**Hand-over note: protein laboratory visit**

The customer's staff remove salt from small protein samples, many times a day. They want a pair of single-use desalting spin columns with a 7 kDa cutoff, one for ordinary samples and one for scarce ones. They need 200,000 pairs a year.

- **Beds and samples:** 2 mL and 0.4 mL of settled beads, each within 10%, as their methods are written for these. Samples are 200 to 700 µL and 30 to 100 µL, pipetted in from above.
- **Tubes:** the large column hangs in a 15 mL conical tube (bore 14.5 to 15 mm, outside 16.9 mm). The small one hangs in a 1.5 or 2 mL tube (bore 9 mm, rim 13 mm outside). At most 80 mm and 25 mm may hang below the rims, to stay clear of the collected liquid.
- **Spin:** 1,500 × g for 2 minutes, fixed by their protocol.
- **Storage:** delivered wet, shipped at up to 40 °C and kept at 4 °C. Shut columns must hold 0.3 bar for 30 seconds.
- **Handling:** every opening must close again between spins. The large column's top must vent before its closure comes off, so that the closure can stay on during a spin. The small column's top closure must stay attached, because loose ones get lost. Gloved fingers should need no more than 30 N of push or pull, or 0.4 N m of twist.
- **Connections:** the small column's outlet must fit female Luer ware. Its closure must fit male Luer ware with a lock. Both follow ISO 80369-7.
- **Cleaning:** the outside is wiped with 70% ethanol. Nothing is autoclaved or reused.

The maker is a plastics moulder with a clean filling room. It routinely holds a moulded size within a 0.07 mm band; anything closer means tuned steel and gauged lots. It makes no filter media or beads.

## Design

**What the spin does**

The spin is the main load. With 0.7 mL of sample on its bed, the large column holds about 57 mm of liquid over the filter. That gives 1,000 × 9.81 × 1,500 × 0.057 = 0.84 MPa, and I design for 10 bar. The small column holds about 13 mm, so I use 2 bar.

The columns also hang by their shoulders. I allow 7 g for the large one with its sample and loosened cap, which is 0.007 × 9.81 × 1,500 = 103 N on the tube's rim. For the small one I allow 2 g, or 29 N. In storage the closures see only 0.3 bar, but they must stay tight for months.

**The small tube sets the bore of both columns**

A 9 mm tube leaves room for a barrel of Ø8.6. With a wall of about 0.75 mm the bore is near 7 mm, and 0.4 mL of beads stands 10.5 mm high.

The large column could be wider. A bore of 12.5 mm would make its bed only 16 mm deep, so an uneven surface would matter more, and it would need a second size of filter. A 6 mm bore would make the bed 71 mm deep and put its top above the 80 mm limit. I give both columns the same Ø6.85 seat. The large bore widens to 7.8 mm, which holds 2 mL in 47.7 mm, and one filter disc serves both.

Above its bed the large barrel flares to a Ø14.3 bulb, which centres it in the tube. A Ø16.8 collar rests on the rim. The small column has a step of Ø11.7 instead. A groove 0.8 mm wide and 0.25 mm deep under each shoulder is the way out for air as liquid arrives.

**Keeping the beads in**

The filter is a bought disc of porous sintered polyethylene, 7 × 1.5 mm, 20 µm. It is 0.15 mm larger than its seat, so no bead should pass its edge. It meets nothing narrower than the seat on the way in, and the spin pushes it onto its ledge.

At 10 bar the large disc carries 1 MPa × 36.9 mm² = 37 N. A ledge 0.6 mm wide alone would leave a 5.65 mm span, so four ribs in the funnel support the disc to within 1.2 mm of its centre. The beads are bought swollen, and they set the 7 kDa cutoff.

**Outlets that close again**

A snap-off tip is the simplest outlet closure, but it cannot be shut between spins. Both outlets therefore get removable closures.

The small outlet must be a male Luer, so its plug is a female Luer socket. The 6% taper seals, holds and stops it, 6.3 mm deep. The plug has two lock lugs and a wide foot for the column to stand on.

The large outlet meets no outside standard. I use a screw cap there, because it comes off a full column without a jerk. Five turns of a 4.5 × 0.75 thread pull a conical seat onto the nozzle's 90° cone. A slender taper would wedge and load the thin tip; this cone is too blunt for that. The cap's floor lies 0.1 mm below the tip and stops a cap that is forced.

**A top that vents with its cap on**

A push-in stopper is either tight or loose, and a loose one may leave during the spin. A screw cap vents by degrees. Its thread is 18.2 × 1.5 with two starts, so it rises 3 mm a turn and is off after two.

A separate seal would add a piece that touches the liquid. Instead, a thin lip inside the cap, Ø15.0, enters a Ø14.8 land in the neck. The squeeze is 0.2/15 = 1.3%. After a rise of 1.05 mm, about a third of a turn, the lip is free and air passes along the thread.

**A lid that cannot be lost**

The small column's lid is moulded in one piece with the body. It hangs on a strap with a 0.35 mm web. A separate tether would be one more piece to fit.

A ring under the lid carries a Ø10.25 bead, which seals in a Ø10.1 land. Friction alone might let warm air lift the lid, so the bead also snaps under catches. A continuous catch of Ø9.8 would squeeze the whole ring by 0.45/10.25 = 4.4%. Three flat catches let the ring bulge between them, for an estimated peak strain of 3%. Between the catches, the mouth above the land clears the bead, so an unlatched lid vents.

**One plastic, five moulds**

All five moulded pieces are medical polypropylene. It stands up to buffer and ethanol, and it can be folded as a hinge, where polystyrene or polycarbonate would crack. At 200,000 a year each piece justifies its own injection mould.

- **Large body:** the long core is piloted through the outlet and loaded evenly by two opposite gates. They sit in a 0.8 mm band below the neck thread. The bore has 0.54° of draft. Slides form the threads.
- **Both screw caps:** the threaded cores unscrew, so something must hold the cap. Notches inside the mouth do this for the large cap, and the knurl does it for the small one.
- **Small body:** it is moulded with the lid open. The pin inside the ring draws first, so that the ring can bend inward as its bead strips. The undercut is (10.25 − 9.77)/10.25 = 4.7%.
- **Plug:** a polished pin forms the socket without a seam, and two slides free the lugs.

**Filling order**

Press each disc to its ledge. Screw on the outlet cap and push on the plug. Dose the beads, let them settle and top up the liquid. Tighten the large cap, then fold and press the small lid shut. Both mouths stay open until the end.

**Check against the brief**

- **Beds:** met as drawn, at 2.00 and 0.40 mL. That the dosing stays within 10% is still to be shown.
- **Samples:** met. There is over 2 mL of room above the large bed and about 0.39 mL above the small one.
- **Hanging length:** met, at 69.4 and 21.4 mm.
- **Small tube:** fit met, with a Ø8.6 barrel in a 9 mm bore. The air's way out is to be tested: the radius under the step reaches Ø9.0, so it can touch a sharp tube edge and close the groove. The groove must be cut down through the radius.
- **Large tube:** fit met, but barely in the narrowest. The bulb is Ø14.39 at its top and may reach 14.49 in a 14.5 bore. The air's way out is to be tested: the radius under the collar reaches Ø14.79, so in narrower bores it can touch a sharp tube edge and close the groove. It needs the same deeper cut, carried on down the side of the bulb, which can all but fill the narrowest bore.
- **Spin:** met by calculation for the two bodies; the filter discs are to be tested. Hoop stress at the large filter is 1 × 6.85/(2 × 1.08) = 3.2 MPa. The collar, taken as a strip 0.96 mm thick with a 0.76 mm arm, bends at about 11 MPa, and the small step at about 9. Yield is about 30.
- **0.3 bar when shut:** to be tested, also after warm shipping and cold storage. At the limits of size the lip still presses by 0.08 mm and the bead by 0.05 mm.
- **Closing again:** met. All four closures can be refitted.
- **Venting:** to be tested. The large cap's lip is free at a third of a turn, but the air must then pass through the clearance in the thread.
- **Attached lid:** met.
- **Finger forces:** missed narrowly in refitting the plug, the rest to be tested. I estimate 23 N to pull a new plug, but at the same friction of 0.2 pushing it fully home takes 23 × 0.23/0.17 = 31 N. Its press of 0.03 mm must come down. I estimate up to 15 N for the lid and 0.3 N m to tighten the large cap.
- **Luer:** nominal sizes met; gauging and the standard's leak and separation tests to follow. Both tapers need bands closer than 0.07 mm, so the steel must be tuned.
- **Ethanol wipe:** met by the choice of polypropylene.

Some weak spots remain. The large nozzle twists off at an estimated 200 N mm, against 80 for normal closing. A 60 N pinch on the Ø7.4 knurl, at a friction of 0.5, can give 60 × 0.5 × 7.4 = 222, so before release it needs a thicker nozzle or a cap with a smaller grip. The last 1 mm of the lid's travel traps a little air over the bed: 0.08 mL pressed into about 0.5 mL adds some 0.16 bar, which the seals' 0.3 bar must cover along with any warming. The large column, 91 mm tall, only balances on its narrow outlet cap and belongs in a rack.

design.py (build123d, millimetres) builds the pieces and their assembly, and ends with product, the parts list, where each made piece names the folder of its shop programs. Its other words: bodies: what moves as one, the first standing still; joins: how the copies of a body hold; joints: a tree, each at 0 in the pose drawn; holds_by: the pair that keeps a setting, or hand, or load; loose: taken away before the rest moves; lifted: off the floor for this move; order: each copy with the way it comes from, and how far; show: about six seconds of the product at work; set: formed after fitting; comes_out: pulls right out; in_place: wound, tied or threaded where it sits; limbs: a latch, tab or flap that bends as part of its piece; yearly: how many are made in a year; spec: the ratings, loads, sizes and flows of such a product; fills: oil, gas, sand, potting or vacuum in a vessel, not drawn; tolerances: datums, sizes and fits that matter, by piece.

FILE: design.py
"""Desalting spin columns, 7 kDa cutoff: a 2 mL column with two screw caps, and a 0.4 mL column with a hinged lid and a plug."""
from math import pi, radians, tan

from build123d import *


DRAFT = 0.6  # degrees
TAPER = 2 * tan(radians(DRAFT))  # the same, on a diameter
LEAD_IN, BREAK, ROOT_R = 0.5, 0.2, 0.3
SHOULDER = 1.3  # thickness of the steps that rest on the collection tubes
VENT_W, VENT_H = 0.8, 0.25  # groove under each step, which lets the air out of the tube

# Tall body; heights from the nozzle's tip
TIP_D, SPIGOT_D, SPIGOT_H = 2.6, 3.8, 1.25  # plain end, which leads the thread in
CONE_H = (SPIGOT_D - TIP_D) / 2  # its 90 degree sealing cone is too blunt to wedge: 19 MPa at 150 N mm
NOZZLE_D, NOZZLE_PITCH, NOZZLE_TURNS, NOZZLE_H = 4.5, 0.75, 5, 6.6  # round thread, which strips later than the nozzle breaks; drawn plain
BARREL_Z, BARREL_D0, BARREL_D1 = 8.6, 9, 9.5
FLARE_Z, FLARE_R, BULB_Z, BULB_D = 61.2, 4, 65.2, 14.3  # the bulb enters a 15 mL conical tube
COLLAR_Z, COLLAR_D = 69.4, 16.8  # the collar rests on that tube's rim
RIM_Z, MOUTH_D, MOUTH_H = 82.3, 15.4, 2
LAND_D, LAND_DEPTH = 14.8, 2.6  # the lip seals here, this far below the rim
NECK_D, NECK_PITCH, NECK_STARTS, NECK_TURNS, NECK_LAND = 18.2, 1.5, 2, 2, 1.5  # neck thread
RUN_OUT, GATE_BAND = 0.7, 0.8  # of that thread, and the band under it that carries the gates, clear of the cap
NECK_LEAD, FLANK = NECK_STARTS * NECK_PITCH, (NECK_D - COLLAR_D) / 4
THREAD_TOP = RIM_Z - NECK_LAND
THREAD_END = THREAD_TOP - NECK_TURNS * NECK_LEAD - RUN_OUT
BAND_Z = THREAD_END - GATE_BAND
TALL_WALL, TALL_SEAT_Z, TALL_BORE_D = 0.9, 9, 7.8  # the bore has over 0.5 degrees of draft from the seat up
OUTLET_D, THROAT_D = 1.4, 1.8

# Screw cap; heights from its mouth
CAP_D, CAP_H, CAP_EDGE, CAP_BAND = 21.5, 10.8, 1.4, 1.5
CAP_RIBS, CAP_FLUTE_R, CAP_FLUTE_DEPTH = 36, 0.6, 0.25
CAP_ROOF, CAP_MOUTH_D = 1.3, 19.4
LIP_H, LIP_STRAIGHT, LIP_WALL, LIP_PRESS = 4, 3.3, 0.55, 0.2  # sealing lip, free after a third of a turn
NOTCHES, NOTCH_W, NOTCH_H, NOTCH_DEPTH = 18, 1.2, 0.8, 0.5  # inside the mouth; they hold the cap while its core unscrews
CEILING_Z = CAP_H - CAP_ROOF
CAP_RELIEF = CEILING_Z - NECK_LAND - NECK_TURNS * NECK_LEAD

# Outlet cap; heights from its closed end
HEX_AF, HEX_H = 5.8, 3.5
KNURL_D, KNURL_TOP, KNURL_RIBS, KNURL_FLUTE_R = 7.4, 11.7, 36, 0.2
OUTLET_CAP_D, OUTLET_CAP_H = 6.8, 12.6
WEB, CORING_D = 1.2, 3.4
STOP_GAP = 0.1  # under the nozzle's tip: the cone seals first, and the floor stops a cap that is forced
SEAT_H = (NOZZLE_D - TIP_D) / 2  # the seat runs out into the thread, clear of the nozzle's

# Plug; heights from its foot
PLUG_H, STEM_D = 9.1, 5.7
FOOT_D, FOOT_H, FOOT_CROWN, FOOT_EDGE = 10.7, 2.6, 0.2, 0.4
LUER_D, LUER_TAPER, LUER_DEPTH, LUER_EDGE = 4.295, 0.06, 7.8, 0.3  # female Luer, ISO 80369-7
LUG_D, LUG_T, LUG_W = 7.78, 1.2, 3.4  # Luer lock lugs, ISO 80369-7
PLUG_WALL = 0.9  # foot cored from below

# Micro body; heights from the nozzle's tip
STUB_D, STUB_H = 3.945, 7.5  # male Luer, ISO 80369-7
STUB_BORE, STUB_GRIP = 2.4, 6.3  # the plug is pushed on this far, which presses it by 0.03
MICRO_BARREL_Z, MICRO_BARREL_D = 8.3, 8.6  # the barrel enters a 1.5 or 2 mL tube
STEP_Z, RESERVOIR_D = 21.4, 11.8  # the step rests on that tube's rim
FLANGE_D, FLANGE_T, MICRO_RIM_Z = 12.8, 1.3, 29.7
MICRO_WALL, MICRO_SEAT_Z, MICRO_BORE_D = 0.8, 8.8, 7.1
MICRO_MOUTH_D, MICRO_MOUTH_H = 10.4, 1.5  # clears the bead, so that an unlatched lid vents
MICRO_LAND_D, MICRO_LAND_DEPTH = 10.1, 2.3  # the bead seals from this far below the rim
CATCHES, CATCH_D, CATCH_DEPTH, CATCH_H, CATCH_W = 3, 9.8, 2, 0.1, 4  # flats in the mouth, between which the ring can bulge
CATCH_ANGLE = 30  # of the faces by which catch and bead hold

# Lid and strap of the micro body
LID_T, TAB_REACH, TAB_D, DISH_D, DISH_DEPTH = 1.1, 8.3, 7, 9.6, 0.25
RING_D, RING_H, RING_WALL, RING_END_WALL = 9.77, 3.1, 0.4, 0.3  # sealing ring, a thin lip
BEAD_D, BEAD_DEPTH, BEAD_H, BEAD_LEAD = 10.25, 2.65, 0.15, 0.3  # its bead, as high as PP strips from a mould
HINGE_X, STRAP_W, STRAP_T, HINGE_T = 9, 4, 0.9, 0.35  # living hinge, which yields when it is first folded
HINGE_L = pi * (LID_T - HINGE_T / 2)
SEAM = 0.02  # the shut lid lies on the rim and its bead presses on the land; drawn just apart

# Frits, their supports and the resin beds
FRIT_D, FRIT_T, FRIT_PRESS = 7, 1.5, 0.15  # one size for both columns
SEAT_D = FRIT_D - FRIT_PRESS
LEDGE, SUPPORTS, SUPPORT_W = 0.6, 4, 0.6
TALL_BED_H, MICRO_BED_H = 47.7, 10.5  # 2 mL and 0.4 mL

MICRO_X, MICRO_Y, OUTLET_CAP_TURN = 30.6, 4, 17
TALL_Z = OUTLET_CAP_H - NOZZLE_TURNS * NOZZLE_PITCH - SPIGOT_H
CAP_Z = TALL_Z + RIM_Z - CEILING_Z
MICRO_Z = PLUG_H - STUB_GRIP


def half_section(*outline):
    """Sketch through (diameter, height) points, to revolve about Z."""
    with BuildSketch(Plane.XZ) as section:
        Polygon(*[(d / 2, z) for d, z in outline], align=None)
    return section.sketch


def rim(part, d, z):
    """The round edge of diameter d at height z."""
    circles = part.edges().filter_by(GeomType.CIRCLE)
    return circles.filter_by(lambda e: abs(2 * e.radius - d) < 0.01 and abs(e.arc_center.Z - z) < 0.01)


def frit_seat(z):
    """Outline of the ledge and the seat."""
    return (SEAT_D - 2 * LEDGE, z), (SEAT_D, z), (SEAT_D, z + FRIT_T)


def vent(inner_d, outer_d, z):
    """Plan of the groove across the back of a step."""
    with BuildSketch(Plane.XY.offset(z)) as groove:
        Rectangle(VENT_W, outer_d / 2 + BREAK, align=(Align.CENTER, Align.MIN))
        Circle(inner_d / 2, mode=Mode.SUBTRACT)
    return groove.sketch


def ribs(count, width, *outline):
    """Equal ribs round Z, of a section through (diameter, height) points."""
    rib = extrude(half_section(*outline), width / 2, both=True, mode=Mode.PRIVATE)
    return [rib.rotate(Axis.Z, 360 / count * (i + 0.5)) for i in range(count)]


def frit_supports(throat_d, throat_z, seat_z):
    """Radial ribs in the funnel, which carry the frit during a spin."""
    return ribs(SUPPORTS, SUPPORT_W, (throat_d, throat_z), (SEAT_D, seat_z - BREAK), (SEAT_D, seat_z), (throat_d + 2 * BREAK, seat_z))


def make_tall_body():
    bulb_top = BULB_D + TAPER * (COLLAR_Z - BULB_Z)
    bulb_bore, neck_bore = BULB_D - 2 * TALL_WALL, LAND_D - TAPER * (RIM_Z - COLLAR_Z)
    collar_top, spigot_top = COLLAR_D + TAPER * (BAND_Z - COLLAR_Z), SPIGOT_D + TAPER * (SPIGOT_H - CONE_H)
    supports = frit_supports(THROAT_D + BREAK, NOZZLE_H, TALL_SEAT_Z)
    with BuildPart() as body:
        # Nozzle, barrel, bulb, collar and neck
        revolve(half_section(
            (0, 0), (TIP_D, 0), (SPIGOT_D, CONE_H), (spigot_top, SPIGOT_H), (NOZZLE_D, SPIGOT_H + BREAK), (NOZZLE_D, NOZZLE_H),
            (BARREL_D0, BARREL_Z), (BARREL_D1, FLARE_Z), (BULB_D, BULB_Z), (bulb_top, COLLAR_Z),
            (COLLAR_D, COLLAR_Z), (collar_top, BAND_Z - FLANK), (NECK_D, BAND_Z), (NECK_D, THREAD_TOP),
            (COLLAR_D, THREAD_TOP + FLANK), (COLLAR_D, RIM_Z), (0, RIM_Z)))
        fillet(rim(body, BARREL_D1, FLARE_Z) + rim(body, BULB_D, BULB_Z), FLARE_R)
        fillet(rim(body, BARREL_D0, BARREL_Z) + rim(body, NOZZLE_D, NOZZLE_H), LEAD_IN)
        fillet(rim(body, bulb_top, COLLAR_Z), BREAK)
        extrude(vent(bulb_top + BREAK, COLLAR_D, COLLAR_Z), VENT_H, mode=Mode.SUBTRACT)
        # Outlet, funnel, frit seat, bed, reservoir, sealing land and mouth
        revolve(half_section(
            (0, 0), (OUTLET_D, 0), (THROAT_D, NOZZLE_H), *frit_seat(TALL_SEAT_Z), (TALL_BORE_D, FLARE_Z),
            (bulb_bore, BULB_Z + BREAK), (bulb_top - 2 * TALL_WALL, COLLAR_Z + LEAD_IN), (neck_bore, COLLAR_Z + SHOULDER),
            (LAND_D, RIM_Z - LIP_H), (LAND_D, RIM_Z - LAND_DEPTH), (MOUTH_D, RIM_Z - MOUTH_H), (MOUTH_D + TAPER * MOUTH_H, RIM_Z),
            (0, RIM_Z)), mode=Mode.SUBTRACT)
        fillet(rim(body, TALL_BORE_D, FLARE_Z) + rim(body, bulb_bore, BULB_Z + BREAK), FLARE_R)
        add(supports)
    return body.part


def make_screw_cap():
    top_d, lip_d = CAP_D - TAPER * (CAP_H - CAP_BAND), LAND_D + LIP_PRESS
    lip_root, lip_bore = lip_d + TAPER * MOUTH_H, lip_d - 2 * LIP_WALL
    with BuildPart() as cap:
        # Shell with a plain band and a threaded bore
        revolve(half_section(
            (CAP_MOUTH_D, 0), (CAP_D, 0), (CAP_D, CAP_BAND), (top_d, CAP_H), (0, CAP_H),
            (0, CEILING_Z), (NECK_D, CEILING_Z), (NECK_D, CAP_RELIEF), (CAP_MOUTH_D, CAP_RELIEF - LEAD_IN)))
        fillet(rim(cap, top_d, CAP_H), CAP_EDGE)
        # Sealing lip with its lead-in
        revolve(half_section(
            (lip_root, CEILING_Z), (lip_d, CEILING_Z - MOUTH_H), (lip_d, CEILING_Z - LIP_STRAIGHT), (lip_d - 2 * BREAK, CEILING_Z - LIP_H),
            (lip_bore, CEILING_Z - LIP_H), (lip_bore - BREAK, CEILING_Z)))
        fillet(rim(cap, NECK_D, CEILING_Z) + rim(cap, lip_bore - BREAK, CEILING_Z), ROOT_R)
        fillet(rim(cap, lip_root, CEILING_Z), BREAK)
        # Flutes between the grip ribs
        with BuildSketch(Plane.XY.offset(CAP_BAND)):
            with PolarLocations(CAP_D / 2 + CAP_FLUTE_R - CAP_FLUTE_DEPTH, CAP_RIBS):
                Circle(CAP_FLUTE_R)
        extrude(amount=CAP_H, taper=-DRAFT, mode=Mode.SUBTRACT)
        # Notches for the mould's holding ring
        with BuildSketch():
            with PolarLocations(CAP_MOUTH_D / 2, NOTCHES, start_angle=180 / NOTCHES):
                RectangleRounded(2 * NOTCH_DEPTH, NOTCH_W, BREAK)
        extrude(amount=NOTCH_H, mode=Mode.SUBTRACT)
    return cap.part


def make_outlet_cap():
    floor = TALL_Z - STOP_GAP
    with BuildPart() as cap:
        # Knurled sleeve with a plain mouth
        with BuildSketch(Plane.XY.offset(HEX_H)):
            Circle(KNURL_D / 2)
        extrude(amount=KNURL_TOP - HEX_H, taper=DRAFT)
        with BuildSketch(Plane.XY.offset(HEX_H)):
            with PolarLocations(KNURL_D / 2 + KNURL_FLUTE_R / 4, KNURL_RIBS, start_angle=180 / KNURL_RIBS):
                Circle(KNURL_FLUTE_R)
        extrude(amount=KNURL_TOP - HEX_H, taper=-DRAFT, mode=Mode.SUBTRACT)
        with BuildSketch(Plane.XY.offset(KNURL_TOP)):
            Circle(OUTLET_CAP_D / 2)
        extrude(amount=OUTLET_CAP_H - KNURL_TOP)
        # Six-sided end, cored out
        with BuildSketch(Plane.XY.offset(HEX_H)):
            RegularPolygon(HEX_AF / 2, 6, major_radius=False)
        extrude(amount=-HEX_H, taper=DRAFT)
        with BuildSketch():
            Circle(CORING_D / 2)
        extrude(amount=floor - WEB, taper=DRAFT, mode=Mode.SUBTRACT)
        fillet(rim(cap, CORING_D - TAPER * (floor - WEB), floor - WEB), ROOT_R)
        # Floor, conical seat and threaded bore
        revolve(half_section(
            (0, floor), (TIP_D - 2 * STOP_GAP, floor), (NOZZLE_D, TALL_Z + SEAT_H),
            (NOZZLE_D, OUTLET_CAP_H), (0, OUTLET_CAP_H)), mode=Mode.SUBTRACT)
        chamfer(rim(cap, NOZZLE_D, OUTLET_CAP_H), BREAK)
    return cap.part


def make_plug():
    floor, floor_d = PLUG_H - LUER_DEPTH, LUER_D - LUER_TAPER * LUER_DEPTH
    coring_d, coring_h = FOOT_D - 2 * PLUG_WALL, FOOT_H - PLUG_WALL
    with BuildPart() as plug:
        # Foot and stem
        revolve(half_section((0, 0), (FOOT_D, 0), (FOOT_D, FOOT_H), (STEM_D, FOOT_H + FOOT_CROWN), (STEM_D, PLUG_H), (0, PLUG_H)))
        fillet(rim(plug, FOOT_D, 0) + rim(plug, FOOT_D, FOOT_H), FOOT_EDGE)
        revolve(half_section(
            (0, 0), (coring_d, 0), (coring_d - BREAK, coring_h), (STEM_D, coring_h),
            (STEM_D - BREAK, floor - PLUG_WALL), (0, floor - PLUG_WALL)), mode=Mode.SUBTRACT)
        fillet(rim(plug, STEM_D, FOOT_H + FOOT_CROWN) + rim(plug, coring_d - BREAK, coring_h) + rim(plug, STEM_D, coring_h), ROOT_R)
        # Two lugs
        with BuildSketch(Plane.XY.offset(PLUG_H)):
            Circle(LUG_D / 2)
            Rectangle(LUG_D + 1, LUG_W, mode=Mode.INTERSECT)
        extrude(amount=-LUG_T)
        chamfer(rim(plug, LUG_D, PLUG_H) + rim(plug, LUG_D, PLUG_H - LUG_T), BREAK)
        # Luer socket
        revolve(half_section((0, floor), (floor_d, floor), (LUER_D, PLUG_H), (0, PLUG_H)), mode=Mode.SUBTRACT)
        fillet(rim(plug, floor_d, floor), ROOT_R)
        chamfer(rim(plug, LUER_D, PLUG_H), LUER_EDGE)
    return plug.part


def micro_barrel():
    """The micro body without its lid."""
    flange_z, catch_z = MICRO_RIM_Z - FLANGE_T, MICRO_RIM_Z - CATCH_DEPTH
    barrel_d0 = MICRO_BARREL_D - TAPER * (STEP_Z - MICRO_BARREL_Z)
    step_d = RESERVOIR_D - TAPER * (flange_z - STEP_Z)
    supports = frit_supports(STUB_BORE + 2 * BREAK, STUB_H + LEAD_IN, MICRO_SEAT_Z)
    back_d = MICRO_MOUTH_D + BREAK
    catches = ribs(CATCHES, CATCH_W, (back_d, MICRO_RIM_Z - LEAD_IN), (CATCH_D, catch_z), (CATCH_D, catch_z - CATCH_H),
                   (back_d, catch_z - CATCH_H - (back_d - CATCH_D) / 2 / tan(radians(CATCH_ANGLE))))
    with BuildPart() as barrel:
        # Nozzle, barrel, reservoir and flange
        revolve(half_section(
            (0, 0), (STUB_D, 0), (STUB_D + LUER_TAPER * STUB_H, STUB_H), (barrel_d0, MICRO_BARREL_Z), (MICRO_BARREL_D, STEP_Z),
            (step_d, STEP_Z), (RESERVOIR_D, flange_z), (FLANGE_D, flange_z), (FLANGE_D, MICRO_RIM_Z), (0, MICRO_RIM_Z)))
        fillet(rim(barrel, barrel_d0, MICRO_BARREL_Z), LEAD_IN)
        fillet(rim(barrel, step_d, STEP_Z) + rim(barrel, FLANGE_D, flange_z), BREAK)
        fillet(rim(barrel, MICRO_BARREL_D, STEP_Z) + rim(barrel, RESERVOIR_D, flange_z), BREAK)
        chamfer(rim(barrel, STUB_D, 0), BREAK)
        extrude(vent(MICRO_BARREL_D + BREAK, RESERVOIR_D, STEP_Z), VENT_H, mode=Mode.SUBTRACT)
        # Lower leaf of the strap
        with BuildSketch(Plane.XY.offset(MICRO_RIM_Z - LID_T)):
            Rectangle(HINGE_X, STRAP_W, align=(Align.MIN, Align.CENTER))
        extrude(amount=STRAP_T)
        chamfer(barrel.edges().group_by(Axis.X)[-1].sort_by(Axis.Z)[-1], LEAD_IN)
        # Outlet, funnel, frit seat, bed, reservoir, sealing land and mouth
        revolve(half_section(
            (0, 0), (STUB_BORE, 0), (STUB_BORE + BREAK, STUB_H + LEAD_IN), *frit_seat(MICRO_SEAT_Z),
            (MICRO_BORE_D, STEP_Z + LEAD_IN), (step_d - 2 * MICRO_WALL - BREAK, STEP_Z + SHOULDER),
            (MICRO_LAND_D, MICRO_RIM_Z - RING_H), (MICRO_LAND_D, MICRO_RIM_Z - MICRO_LAND_DEPTH),
            (MICRO_MOUTH_D - TAPER * (MICRO_MOUTH_H - LEAD_IN), MICRO_RIM_Z - MICRO_MOUTH_H), (MICRO_MOUTH_D, MICRO_RIM_Z - LEAD_IN),
            (MICRO_MOUTH_D + 2 * LEAD_IN, MICRO_RIM_Z), (0, MICRO_RIM_Z)), mode=Mode.SUBTRACT)
        add(supports + catches)
    return barrel.part


def micro_lid(squeeze=0):
    """The lid as it lies on the rim, with its bead squeezed by so much on the diameter."""
    under, top = MICRO_RIM_Z + SEAM, MICRO_RIM_Z + LID_T
    neck = BEAD_DEPTH - (BEAD_D - RING_D) / 2 / tan(radians(CATCH_ANGLE))
    root_d, root_bore, end_d = RING_D + TAPER * neck, RING_D - 2 * RING_WALL - BREAK, BEAD_D - BEAD_LEAD
    ring = [(root_d + 2 * ROOT_R, 0), (root_d, ROOT_R), (RING_D, neck), (BEAD_D, BEAD_DEPTH), (BEAD_D, BEAD_DEPTH + BEAD_H),
            (end_d, RING_H), (end_d - 2 * RING_END_WALL, RING_H), (RING_D - 2 * RING_WALL, neck), (root_bore, 0)]
    with BuildPart() as lid:
        # Disc drawn out to a lifting tab
        with BuildSketch(Plane.XY.offset(under)):
            Circle(FLANGE_D / 2)
            with Locations((TAB_D / 2 - TAB_REACH, 0)):
                Circle(TAB_D / 2)
            make_hull()
        extrude(amount=top - under)
        fillet(lid.edges().group_by(Axis.Z)[-1], BREAK)
        # Upper leaf of the strap
        with BuildSketch(Plane.XY.offset(top)):
            Rectangle(HINGE_X, STRAP_W, align=(Align.MIN, Align.CENTER))
        extrude(amount=-STRAP_T)
        chamfer(lid.edges().group_by(Axis.X)[-1].sort_by(Axis.Z)[0], LEAD_IN)
        # Dished top
        revolve(half_section((0, top), (DISH_D, top), (DISH_D - LEAD_IN, top - DISH_DEPTH), (0, top - DISH_DEPTH)), mode=Mode.SUBTRACT)
        # Sealing ring; its bead snaps under the catches
        revolve(half_section(*[(d - squeeze * min(depth / BEAD_DEPTH, 1), under - depth) for d, depth in ring]))
        fillet(rim(lid, root_bore, under), ROOT_R)
    return lid.part


def make_micro_body():
    """Shut: the hinge is folded, and the bead is squeezed to the bore."""
    barrel, lid = micro_barrel(), micro_lid(BEAD_D - MICRO_LAND_D + 2 * SEAM)
    with BuildPart() as body:
        add(barrel)
        with BuildSketch(Plane.XZ):
            with Locations((HINGE_X, MICRO_RIM_Z)):
                Circle(LID_T)
                Circle(LID_T - HINGE_T, mode=Mode.SUBTRACT)
                Rectangle(LID_T, 2 * LID_T, align=(Align.MAX, Align.CENTER), mode=Mode.SUBTRACT)
        extrude(amount=STRAP_W / 2, both=True)
        add(lid)
    return body.part


def open_micro_body():
    """As moulded: the hinge lies flat, and the bead is larger than the bore."""
    barrel, lid = micro_barrel(), micro_lid()
    with BuildPart() as body:
        add(barrel)
        with Locations((HINGE_X, 0, MICRO_RIM_Z - LID_T)):
            Box(HINGE_L, STRAP_W, HINGE_T, align=(Align.MIN, Align.CENTER, Align.MIN))
        add(lid.rotate(Axis((HINGE_X + HINGE_L / 2, 0, MICRO_RIM_Z), (0, 1, 0)), 180))
    return body.part


def make_frit():
    with BuildPart() as disc:
        with BuildSketch():
            Circle(FRIT_D / 2)
        extrude(amount=FRIT_T)
    return disc.part


def bed(height, bore_d, bore_h):
    """Settled beads in a bore that has widened to bore_d at bore_h above the frit."""
    with BuildPart() as resin:
        revolve(half_section((0, 0), (SEAT_D, 0), (SEAT_D + (bore_d - SEAT_D) * height / bore_h, height), (0, height)))
    return resin.part


def make_tall_resin():
    return bed(TALL_BED_H, TALL_BORE_D, FLARE_Z - TALL_SEAT_Z - FRIT_T)


def make_micro_resin():
    return bed(MICRO_BED_H, MICRO_BORE_D, STEP_Z + LEAD_IN - MICRO_SEAT_Z - FRIT_T)


if __name__ == "__main__":
    assembly = Compound(children=[
        Location((0, 0, TALL_Z)) * make_tall_body(),  # Tall body-1
        Location((0, 0, TALL_Z + TALL_SEAT_Z)) * make_frit(),  # Tall frit-1
        Location((0, 0, TALL_Z + TALL_SEAT_Z + FRIT_T)) * make_tall_resin(),  # Tall resin-1
        Location((0, 0, CAP_Z)) * make_screw_cap(),  # Screw cap-1
        Location((0, 0, 0), (0, 0, OUTLET_CAP_TURN)) * make_outlet_cap(),  # Outlet cap-1
        Location((MICRO_X, MICRO_Y, MICRO_Z)) * make_micro_body(),  # Micro body-1
        Location((MICRO_X, MICRO_Y, MICRO_Z + MICRO_SEAT_Z)) * make_frit(),  # Micro frit-1
        Location((MICRO_X, MICRO_Y, MICRO_Z + MICRO_SEAT_Z + FRIT_T)) * make_micro_resin(),  # Micro resin-1
        Location((MICRO_X, MICRO_Y, 0)) * make_plug(),  # Plug-1
    ])


def thread(male, d, pitch, z0, z1, starts=1):
    return {"male": male, "d": d, "pitch": pitch, "starts": starts, "from": [0, 0, z0], "to": [0, 0, z1]}


def band(d, z, under, over):
    """The limits of the diameter d at height z."""
    return {"at": [round(d / 2, 3), 0, round(z, 3)], "size": [under, over]}


# Moulded round threads; the air of the loosened cap passes along their flank clearance, which plain threads lack
NOZZLE_THREAD = thread(True, NOZZLE_D, NOZZLE_PITCH, SPIGOT_H, NOZZLE_H)
NECK_THREAD = thread(True, NECK_D, NECK_PITCH, THREAD_END, THREAD_TOP, NECK_STARTS)
CAP_THREAD = thread(False, NECK_D, NECK_PITCH, CAP_RELIEF, CEILING_Z - LEAD_IN, NECK_STARTS)
OUTLET_THREAD = thread(False, NOZZLE_D, NOZZLE_PITCH, TALL_Z + SEAT_H, OUTLET_CAP_H)

UP, DOWN = [0, 0, 1], [0, 0, -1]
CAP_OFF, OUTLET_OFF, PLUG_OFF, LID_OPEN = 360 * NECK_TURNS, 360 * NOZZLE_TURNS, STUB_H, 180
CAP_VENTS, LID_CLEAR = 180, 120
LID_Z = MICRO_Z + MICRO_RIM_Z
TALL_HEAD, MICRO_HEAD = 10, 2  # bar on the frits, from full beds at 1500 g
NATURAL = "translucent white plastic"

# Where the hand takes each closure, and what resists it
# Lip, bead (free size, 64 N of squeeze at most) and taper are worked out at a friction of 0.2; tightening torques and free running are estimates
ON_SCREW_CAP = {"grip": "Screw cap-1", "at": [0, -CAP_D / 2, CAP_Z + CAP_H / 2], "hold": "Tall body-1",
                "by": [["Screw cap-1", "Tall body-1"]], "source": "worked"}
ON_OUTLET_CAP = {"grip": "Outlet cap-1", "at": [0, -KNURL_D / 2, KNURL_TOP - 2], "hold": "Tall body-1",
                 "by": [["Outlet cap-1", "Tall body-1"]], "source": "worked"}
ON_LID = {"grip": "Micro body-1", "at": [MICRO_X - TAB_REACH + 0.5, MICRO_Y, LID_Z + LID_T / 2], "hold": "Micro body-1",
          "by": ["bead of the lid's ring, pressed in the land and snapped under three catches of the same moulding"], "source": "worked"}

product = {
    "name": "Desalting spin columns, 7 kDa cutoff",
    "yearly": 200000,
    "pieces": {
        "Tall body": {"folder": "tall_body", "material": "PP medical", "finish": NATURAL, "threads": [NOZZLE_THREAD, NECK_THREAD]},
        "Screw cap": {"folder": "screw_cap", "material": "PP medical", "finish": "#d81405 plastic", "threads": [CAP_THREAD]},
        "Outlet cap": {"folder": "outlet_cap", "material": "PP medical", "finish": "black plastic", "threads": [OUTLET_THREAD]},
        "Micro body": {"folder": "micro_body", "material": "PP medical", "finish": NATURAL, "set": True},
        "Plug": {"folder": "plug", "material": "PP medical", "finish": NATURAL},
        "Tall frit": {"bought": "porous sintered PE frit 7 x 1.5, 20 micron", "material": "HDPE", "finish": "white plastic", "grams": 0.03},
        "Micro frit": {"bought": "porous sintered PE frit 7 x 1.5, 20 micron", "material": "HDPE", "finish": "white plastic", "grams": 0.03},
        "Tall resin": {"bought": "porous size-exclusion beads, 7 kDa cutoff, 2 mL settled", "material": "polyacrylamide gel", "finish": "white plastic", "grams": 2.1},
        "Micro resin": {"bought": "porous size-exclusion beads, 7 kDa cutoff, 0.4 mL settled", "material": "polyacrylamide gel", "finish": "white plastic", "grams": 0.42},
    },
    "bodies": {"tall column": ["Tall body-1"], "micro column": ["Micro body-1", "Micro frit-1", "Micro resin-1"], "screw cap": ["Screw cap-1"], "outlet cap": ["Outlet cap-1"], "plug": ["Plug-1"]},
    "joins": [["Tall frit-1", "Tall body-1", "press"], ["Micro frit-1", "Micro body-1", "press"],
              ["Tall resin-1", "Tall frit-1", "rests"], ["Micro resin-1", "Micro frit-1", "rests"]],
    "joints": [
        {"name": "cap", "type": "screw", "on": "tall column", "moves": "screw cap", "at": [0, 0, CAP_Z], "axis": UP, "pitch": NECK_LEAD,
         "range": [0, CAP_OFF], "comes_out": True, "holds_by": ["Screw cap-1", "Tall body-1"]},
        {"name": "outlet", "type": "screw", "on": "tall column", "moves": "outlet cap", "at": [0, 0, TALL_Z], "axis": DOWN, "pitch": NOZZLE_PITCH,
         "range": [0, OUTLET_OFF], "comes_out": True, "lifted": True, "holds_by": ["Outlet cap-1", "Tall body-1"]},
        {"name": "pick", "type": "slide", "on": "tall column", "moves": "micro column", "at": [MICRO_X, MICRO_Y, 0], "axis": UP, "range": [0, STEP_Z], "loose": True},
        {"name": "plug", "type": "slide", "on": "micro column", "moves": "plug", "at": [MICRO_X, MICRO_Y, PLUG_H], "axis": DOWN,
         "range": [0, PLUG_OFF], "comes_out": True, "lifted": True, "holds_by": ["Plug-1", "Micro body-1"]},
    ],
    "limbs": [{"name": "lid", "of": "Micro body-1", "at": [MICRO_X + HINGE_X + LID_T, MICRO_Y, LID_Z], "axis": [0, 1, 0], "range": [0, LID_OPEN],
               "box": [[-TAB_REACH - 1, -FLANGE_D, MICRO_RIM_Z + SEAM / 2], [HINGE_X + 2 * LID_T, FLANGE_D, MICRO_RIM_Z + 2 * LID_T]]}],
    "fills": [
        {"in": "Tall body-1", "of": "water", "litres": 0.0005}, {"in": "Micro body-1", "of": "water", "litres": 0.0001}],
    "order": [
        {"put": ["Tall body-1"]},
        {"put": ["Tall frit-1"], "from": UP, "travel": 80},
        {"put": ["Outlet cap-1"], "from": DOWN, "travel": 10},
        {"put": ["Tall resin-1"], "in_place": "poured"},
        {"put": ["Screw cap-1"], "from": UP, "travel": 15},
        {"group": "micro", "steps": [
            {"put": ["Micro body-1"]},
            {"put": ["Micro frit-1"], "from": UP, "travel": 30},
            {"put": ["Plug-1"], "from": DOWN, "travel": 10},
            {"put": ["Micro resin-1"], "in_place": "poured"}]},
        {"put": ["@micro"], "from": UP, "travel": 40},
    ],
    "show": [
        {"move": {"outlet": OUTLET_OFF, "plug": PLUG_OFF}, "seconds": 2},
        {"move": {"cap": CAP_OFF, "lid": LID_CLEAR}, "seconds": 1.5},
        {"move": {"cap": 0, "lid": 0}, "seconds": 1.5},
        {"move": {"outlet": 0, "plug": 0}, "seconds": 1.5},
    ],
    # Luer socket 4.270 to 4.315 and tip 3.925 to 3.990, tried with taper gauges; the loosest pair is tight at 7 of the 7.5
    # At their limits the lip presses by 0.08, the bead by 0.05 and the frits by 0.1
    "tolerances": {
        "Plug": {"features": [band(LUER_D - LUER_TAPER * STUB_GRIP / 2, PLUG_H - STUB_GRIP / 2, -0.025, 0.02)]},
        "Micro body": {"features": [
            band(STUB_D + LUER_TAPER * STUB_GRIP / 2, STUB_GRIP / 2, -0.02, 0.045),
            band(SEAT_D, MICRO_SEAT_Z + FRIT_T / 2, -0.05, 0.05),
            band(MICRO_LAND_D, MICRO_RIM_Z - MICRO_LAND_DEPTH - BREAK, -0.05, 0.05),
            band(MICRO_LAND_D - 2 * SEAM, MICRO_RIM_Z - BEAD_DEPTH - BEAD_H / 2, -0.05, 0.05),  # the bead, gauged open, about BEAD_D
            {"at": [-CATCH_D / 2, 0, MICRO_RIM_Z - CATCH_DEPTH - CATCH_H / 2], "place": 0.04}]},
        "Tall body": {"features": [
            band(LAND_D, RIM_Z - LIP_STRAIGHT, -0.06, 0.06), band(SEAT_D, TALL_SEAT_Z + FRIT_T / 2, -0.05, 0.05),
            band(BULB_D, COLLAR_Z - 2, -0.1, 0.1), band(NOZZLE_D, NOZZLE_H / 2, -0.1, 0)]},
        "Screw cap": {"features": [band(LAND_D + LIP_PRESS, CEILING_Z - LAND_DEPTH, -0.06, 0.06)]},
        "Outlet cap": {"features": [band(NOZZLE_D, KNURL_TOP, 0, 0.1)]},
    },
    "spec": {
        "mates": [["Plug-1", "luer female lock"], ["Micro body-1", "luer male"]],
        "wetted": ["Tall body-1", "Tall frit-1", "Tall resin-1", "Screw cap-1", "Outlet cap-1", "Micro body-1", "Micro frit-1", "Micro resin-1", "Plug-1"],
        "meets": ["water", "ethanol"], "range_c": [4, 40], "rcf": 1500, "grams": 8,
        "bar": 0.3,  # shut, in storage; the columns are spun open, under the heads below
        "loads": [{"on": "Tall frit-1", "newtons": 40, "way": DOWN}, {"on": "Micro frit-1", "newtons": 8, "way": DOWN},
                  {"in": "Tall body-1", "bar": TALL_HEAD}, {"in": "Micro body-1", "bar": MICRO_HEAD}],
        "flows": [
            {"of": "water", "bar": TALL_HEAD, "in": [0, 0, TALL_Z + COLLAR_Z], "out": [0, 0, TALL_Z + 1], "open": {"cap": CAP_OFF, "outlet": OUTLET_OFF}},
            {"of": "water", "bar": MICRO_HEAD, "in": [MICRO_X, MICRO_Y, LID_Z - 4], "out": [MICRO_X, MICRO_Y, MICRO_Z + 1], "open": {"lid": LID_CLEAR, "plug": PLUG_OFF}},
        ],
        "acts": [
            {"act": "unscrew the outlet cap", "joint": "outlet", "from": 0, "to": OUTLET_OFF, **ON_OUTLET_CAP,
             "curve": [[0, 60], [10, 30], [25, 3], [OUTLET_OFF, 2]]},
            {"act": "screw cap, loosened to vent", "joint": "cap", "from": 0, "to": CAP_VENTS, **ON_SCREW_CAP,
             "curve": [[0, 220], [15, 165], [85, 160], [115, 1], [CAP_VENTS, 1]]},
            {"act": "lift the tall column into its tube", "mate": "tube 15", "grip": "Tall body-1", "at": [0, -COLLAR_D / 2, TALL_Z + COLLAR_Z + 2],
             "by": ["weight"], "curve": [[0, 0.07], [COLLAR_Z, 0.07]], "source": "worked"},
            {"act": "spin the loose cap off, to load the sample", "joint": "cap", "from": CAP_VENTS, "to": CAP_OFF, **ON_SCREW_CAP,
             "curve": [[CAP_VENTS, 1], [CAP_OFF, 1]]},
            {"act": "screw cap close", "joint": "cap", "from": CAP_OFF, "to": 0, **ON_SCREW_CAP,
             "curve": [[CAP_OFF, 1], [115, 1], [85, 170], [15, 175], [0, 300]]},
            {"act": "screw the outlet cap on, to keep the bed wet", "joint": "outlet", "from": OUTLET_OFF, "to": 0, **ON_OUTLET_CAP,
             "curve": [[OUTLET_OFF, 2], [25, 3], [10, 40], [0, 80]]},
            {"act": "pull the plug", "joint": "plug", "from": 0, "to": PLUG_OFF, "grip": "Plug-1", "at": [MICRO_X, MICRO_Y - FOOT_D / 2, FOOT_H / 2],
             "hold": "Micro body-1", "by": [["Plug-1", "Micro body-1"]], "curve": [[0, 23], [0.25, 11], [0.5, 0.1], [PLUG_OFF, 0]], "source": "worked"},
            {"act": "snap cap open", "joint": "lid", "from": 0, "to": LID_CLEAR, **ON_LID,
             "curve": [[0, 0], [0.5, 7], [2, 11], [3, 6], [5, 1], [10, 0.3], [LID_CLEAR, 0.3]]},
            {"act": "lift the micro column into its tube", "mate": "tube 2", "joint": "pick", "from": 0, "to": STEP_Z, "grip": "Micro body-1",
             "at": [MICRO_X, MICRO_Y - RESERVOIR_D / 2, LID_Z - 4], "by": ["weight"], "curve": [[0, 0.015], [STEP_Z, 0.015]], "source": "worked"},
            {"act": "snap cap close", "joint": "lid", "from": LID_CLEAR, "to": 0, **ON_LID,
             "curve": [[LID_CLEAR, 0.1], [10, 0.6], [7, 2.5], [5, 7], [3, 8.5], [1.5, 4], [1, 6.5], [0, 15]]},
        ],
    },
}
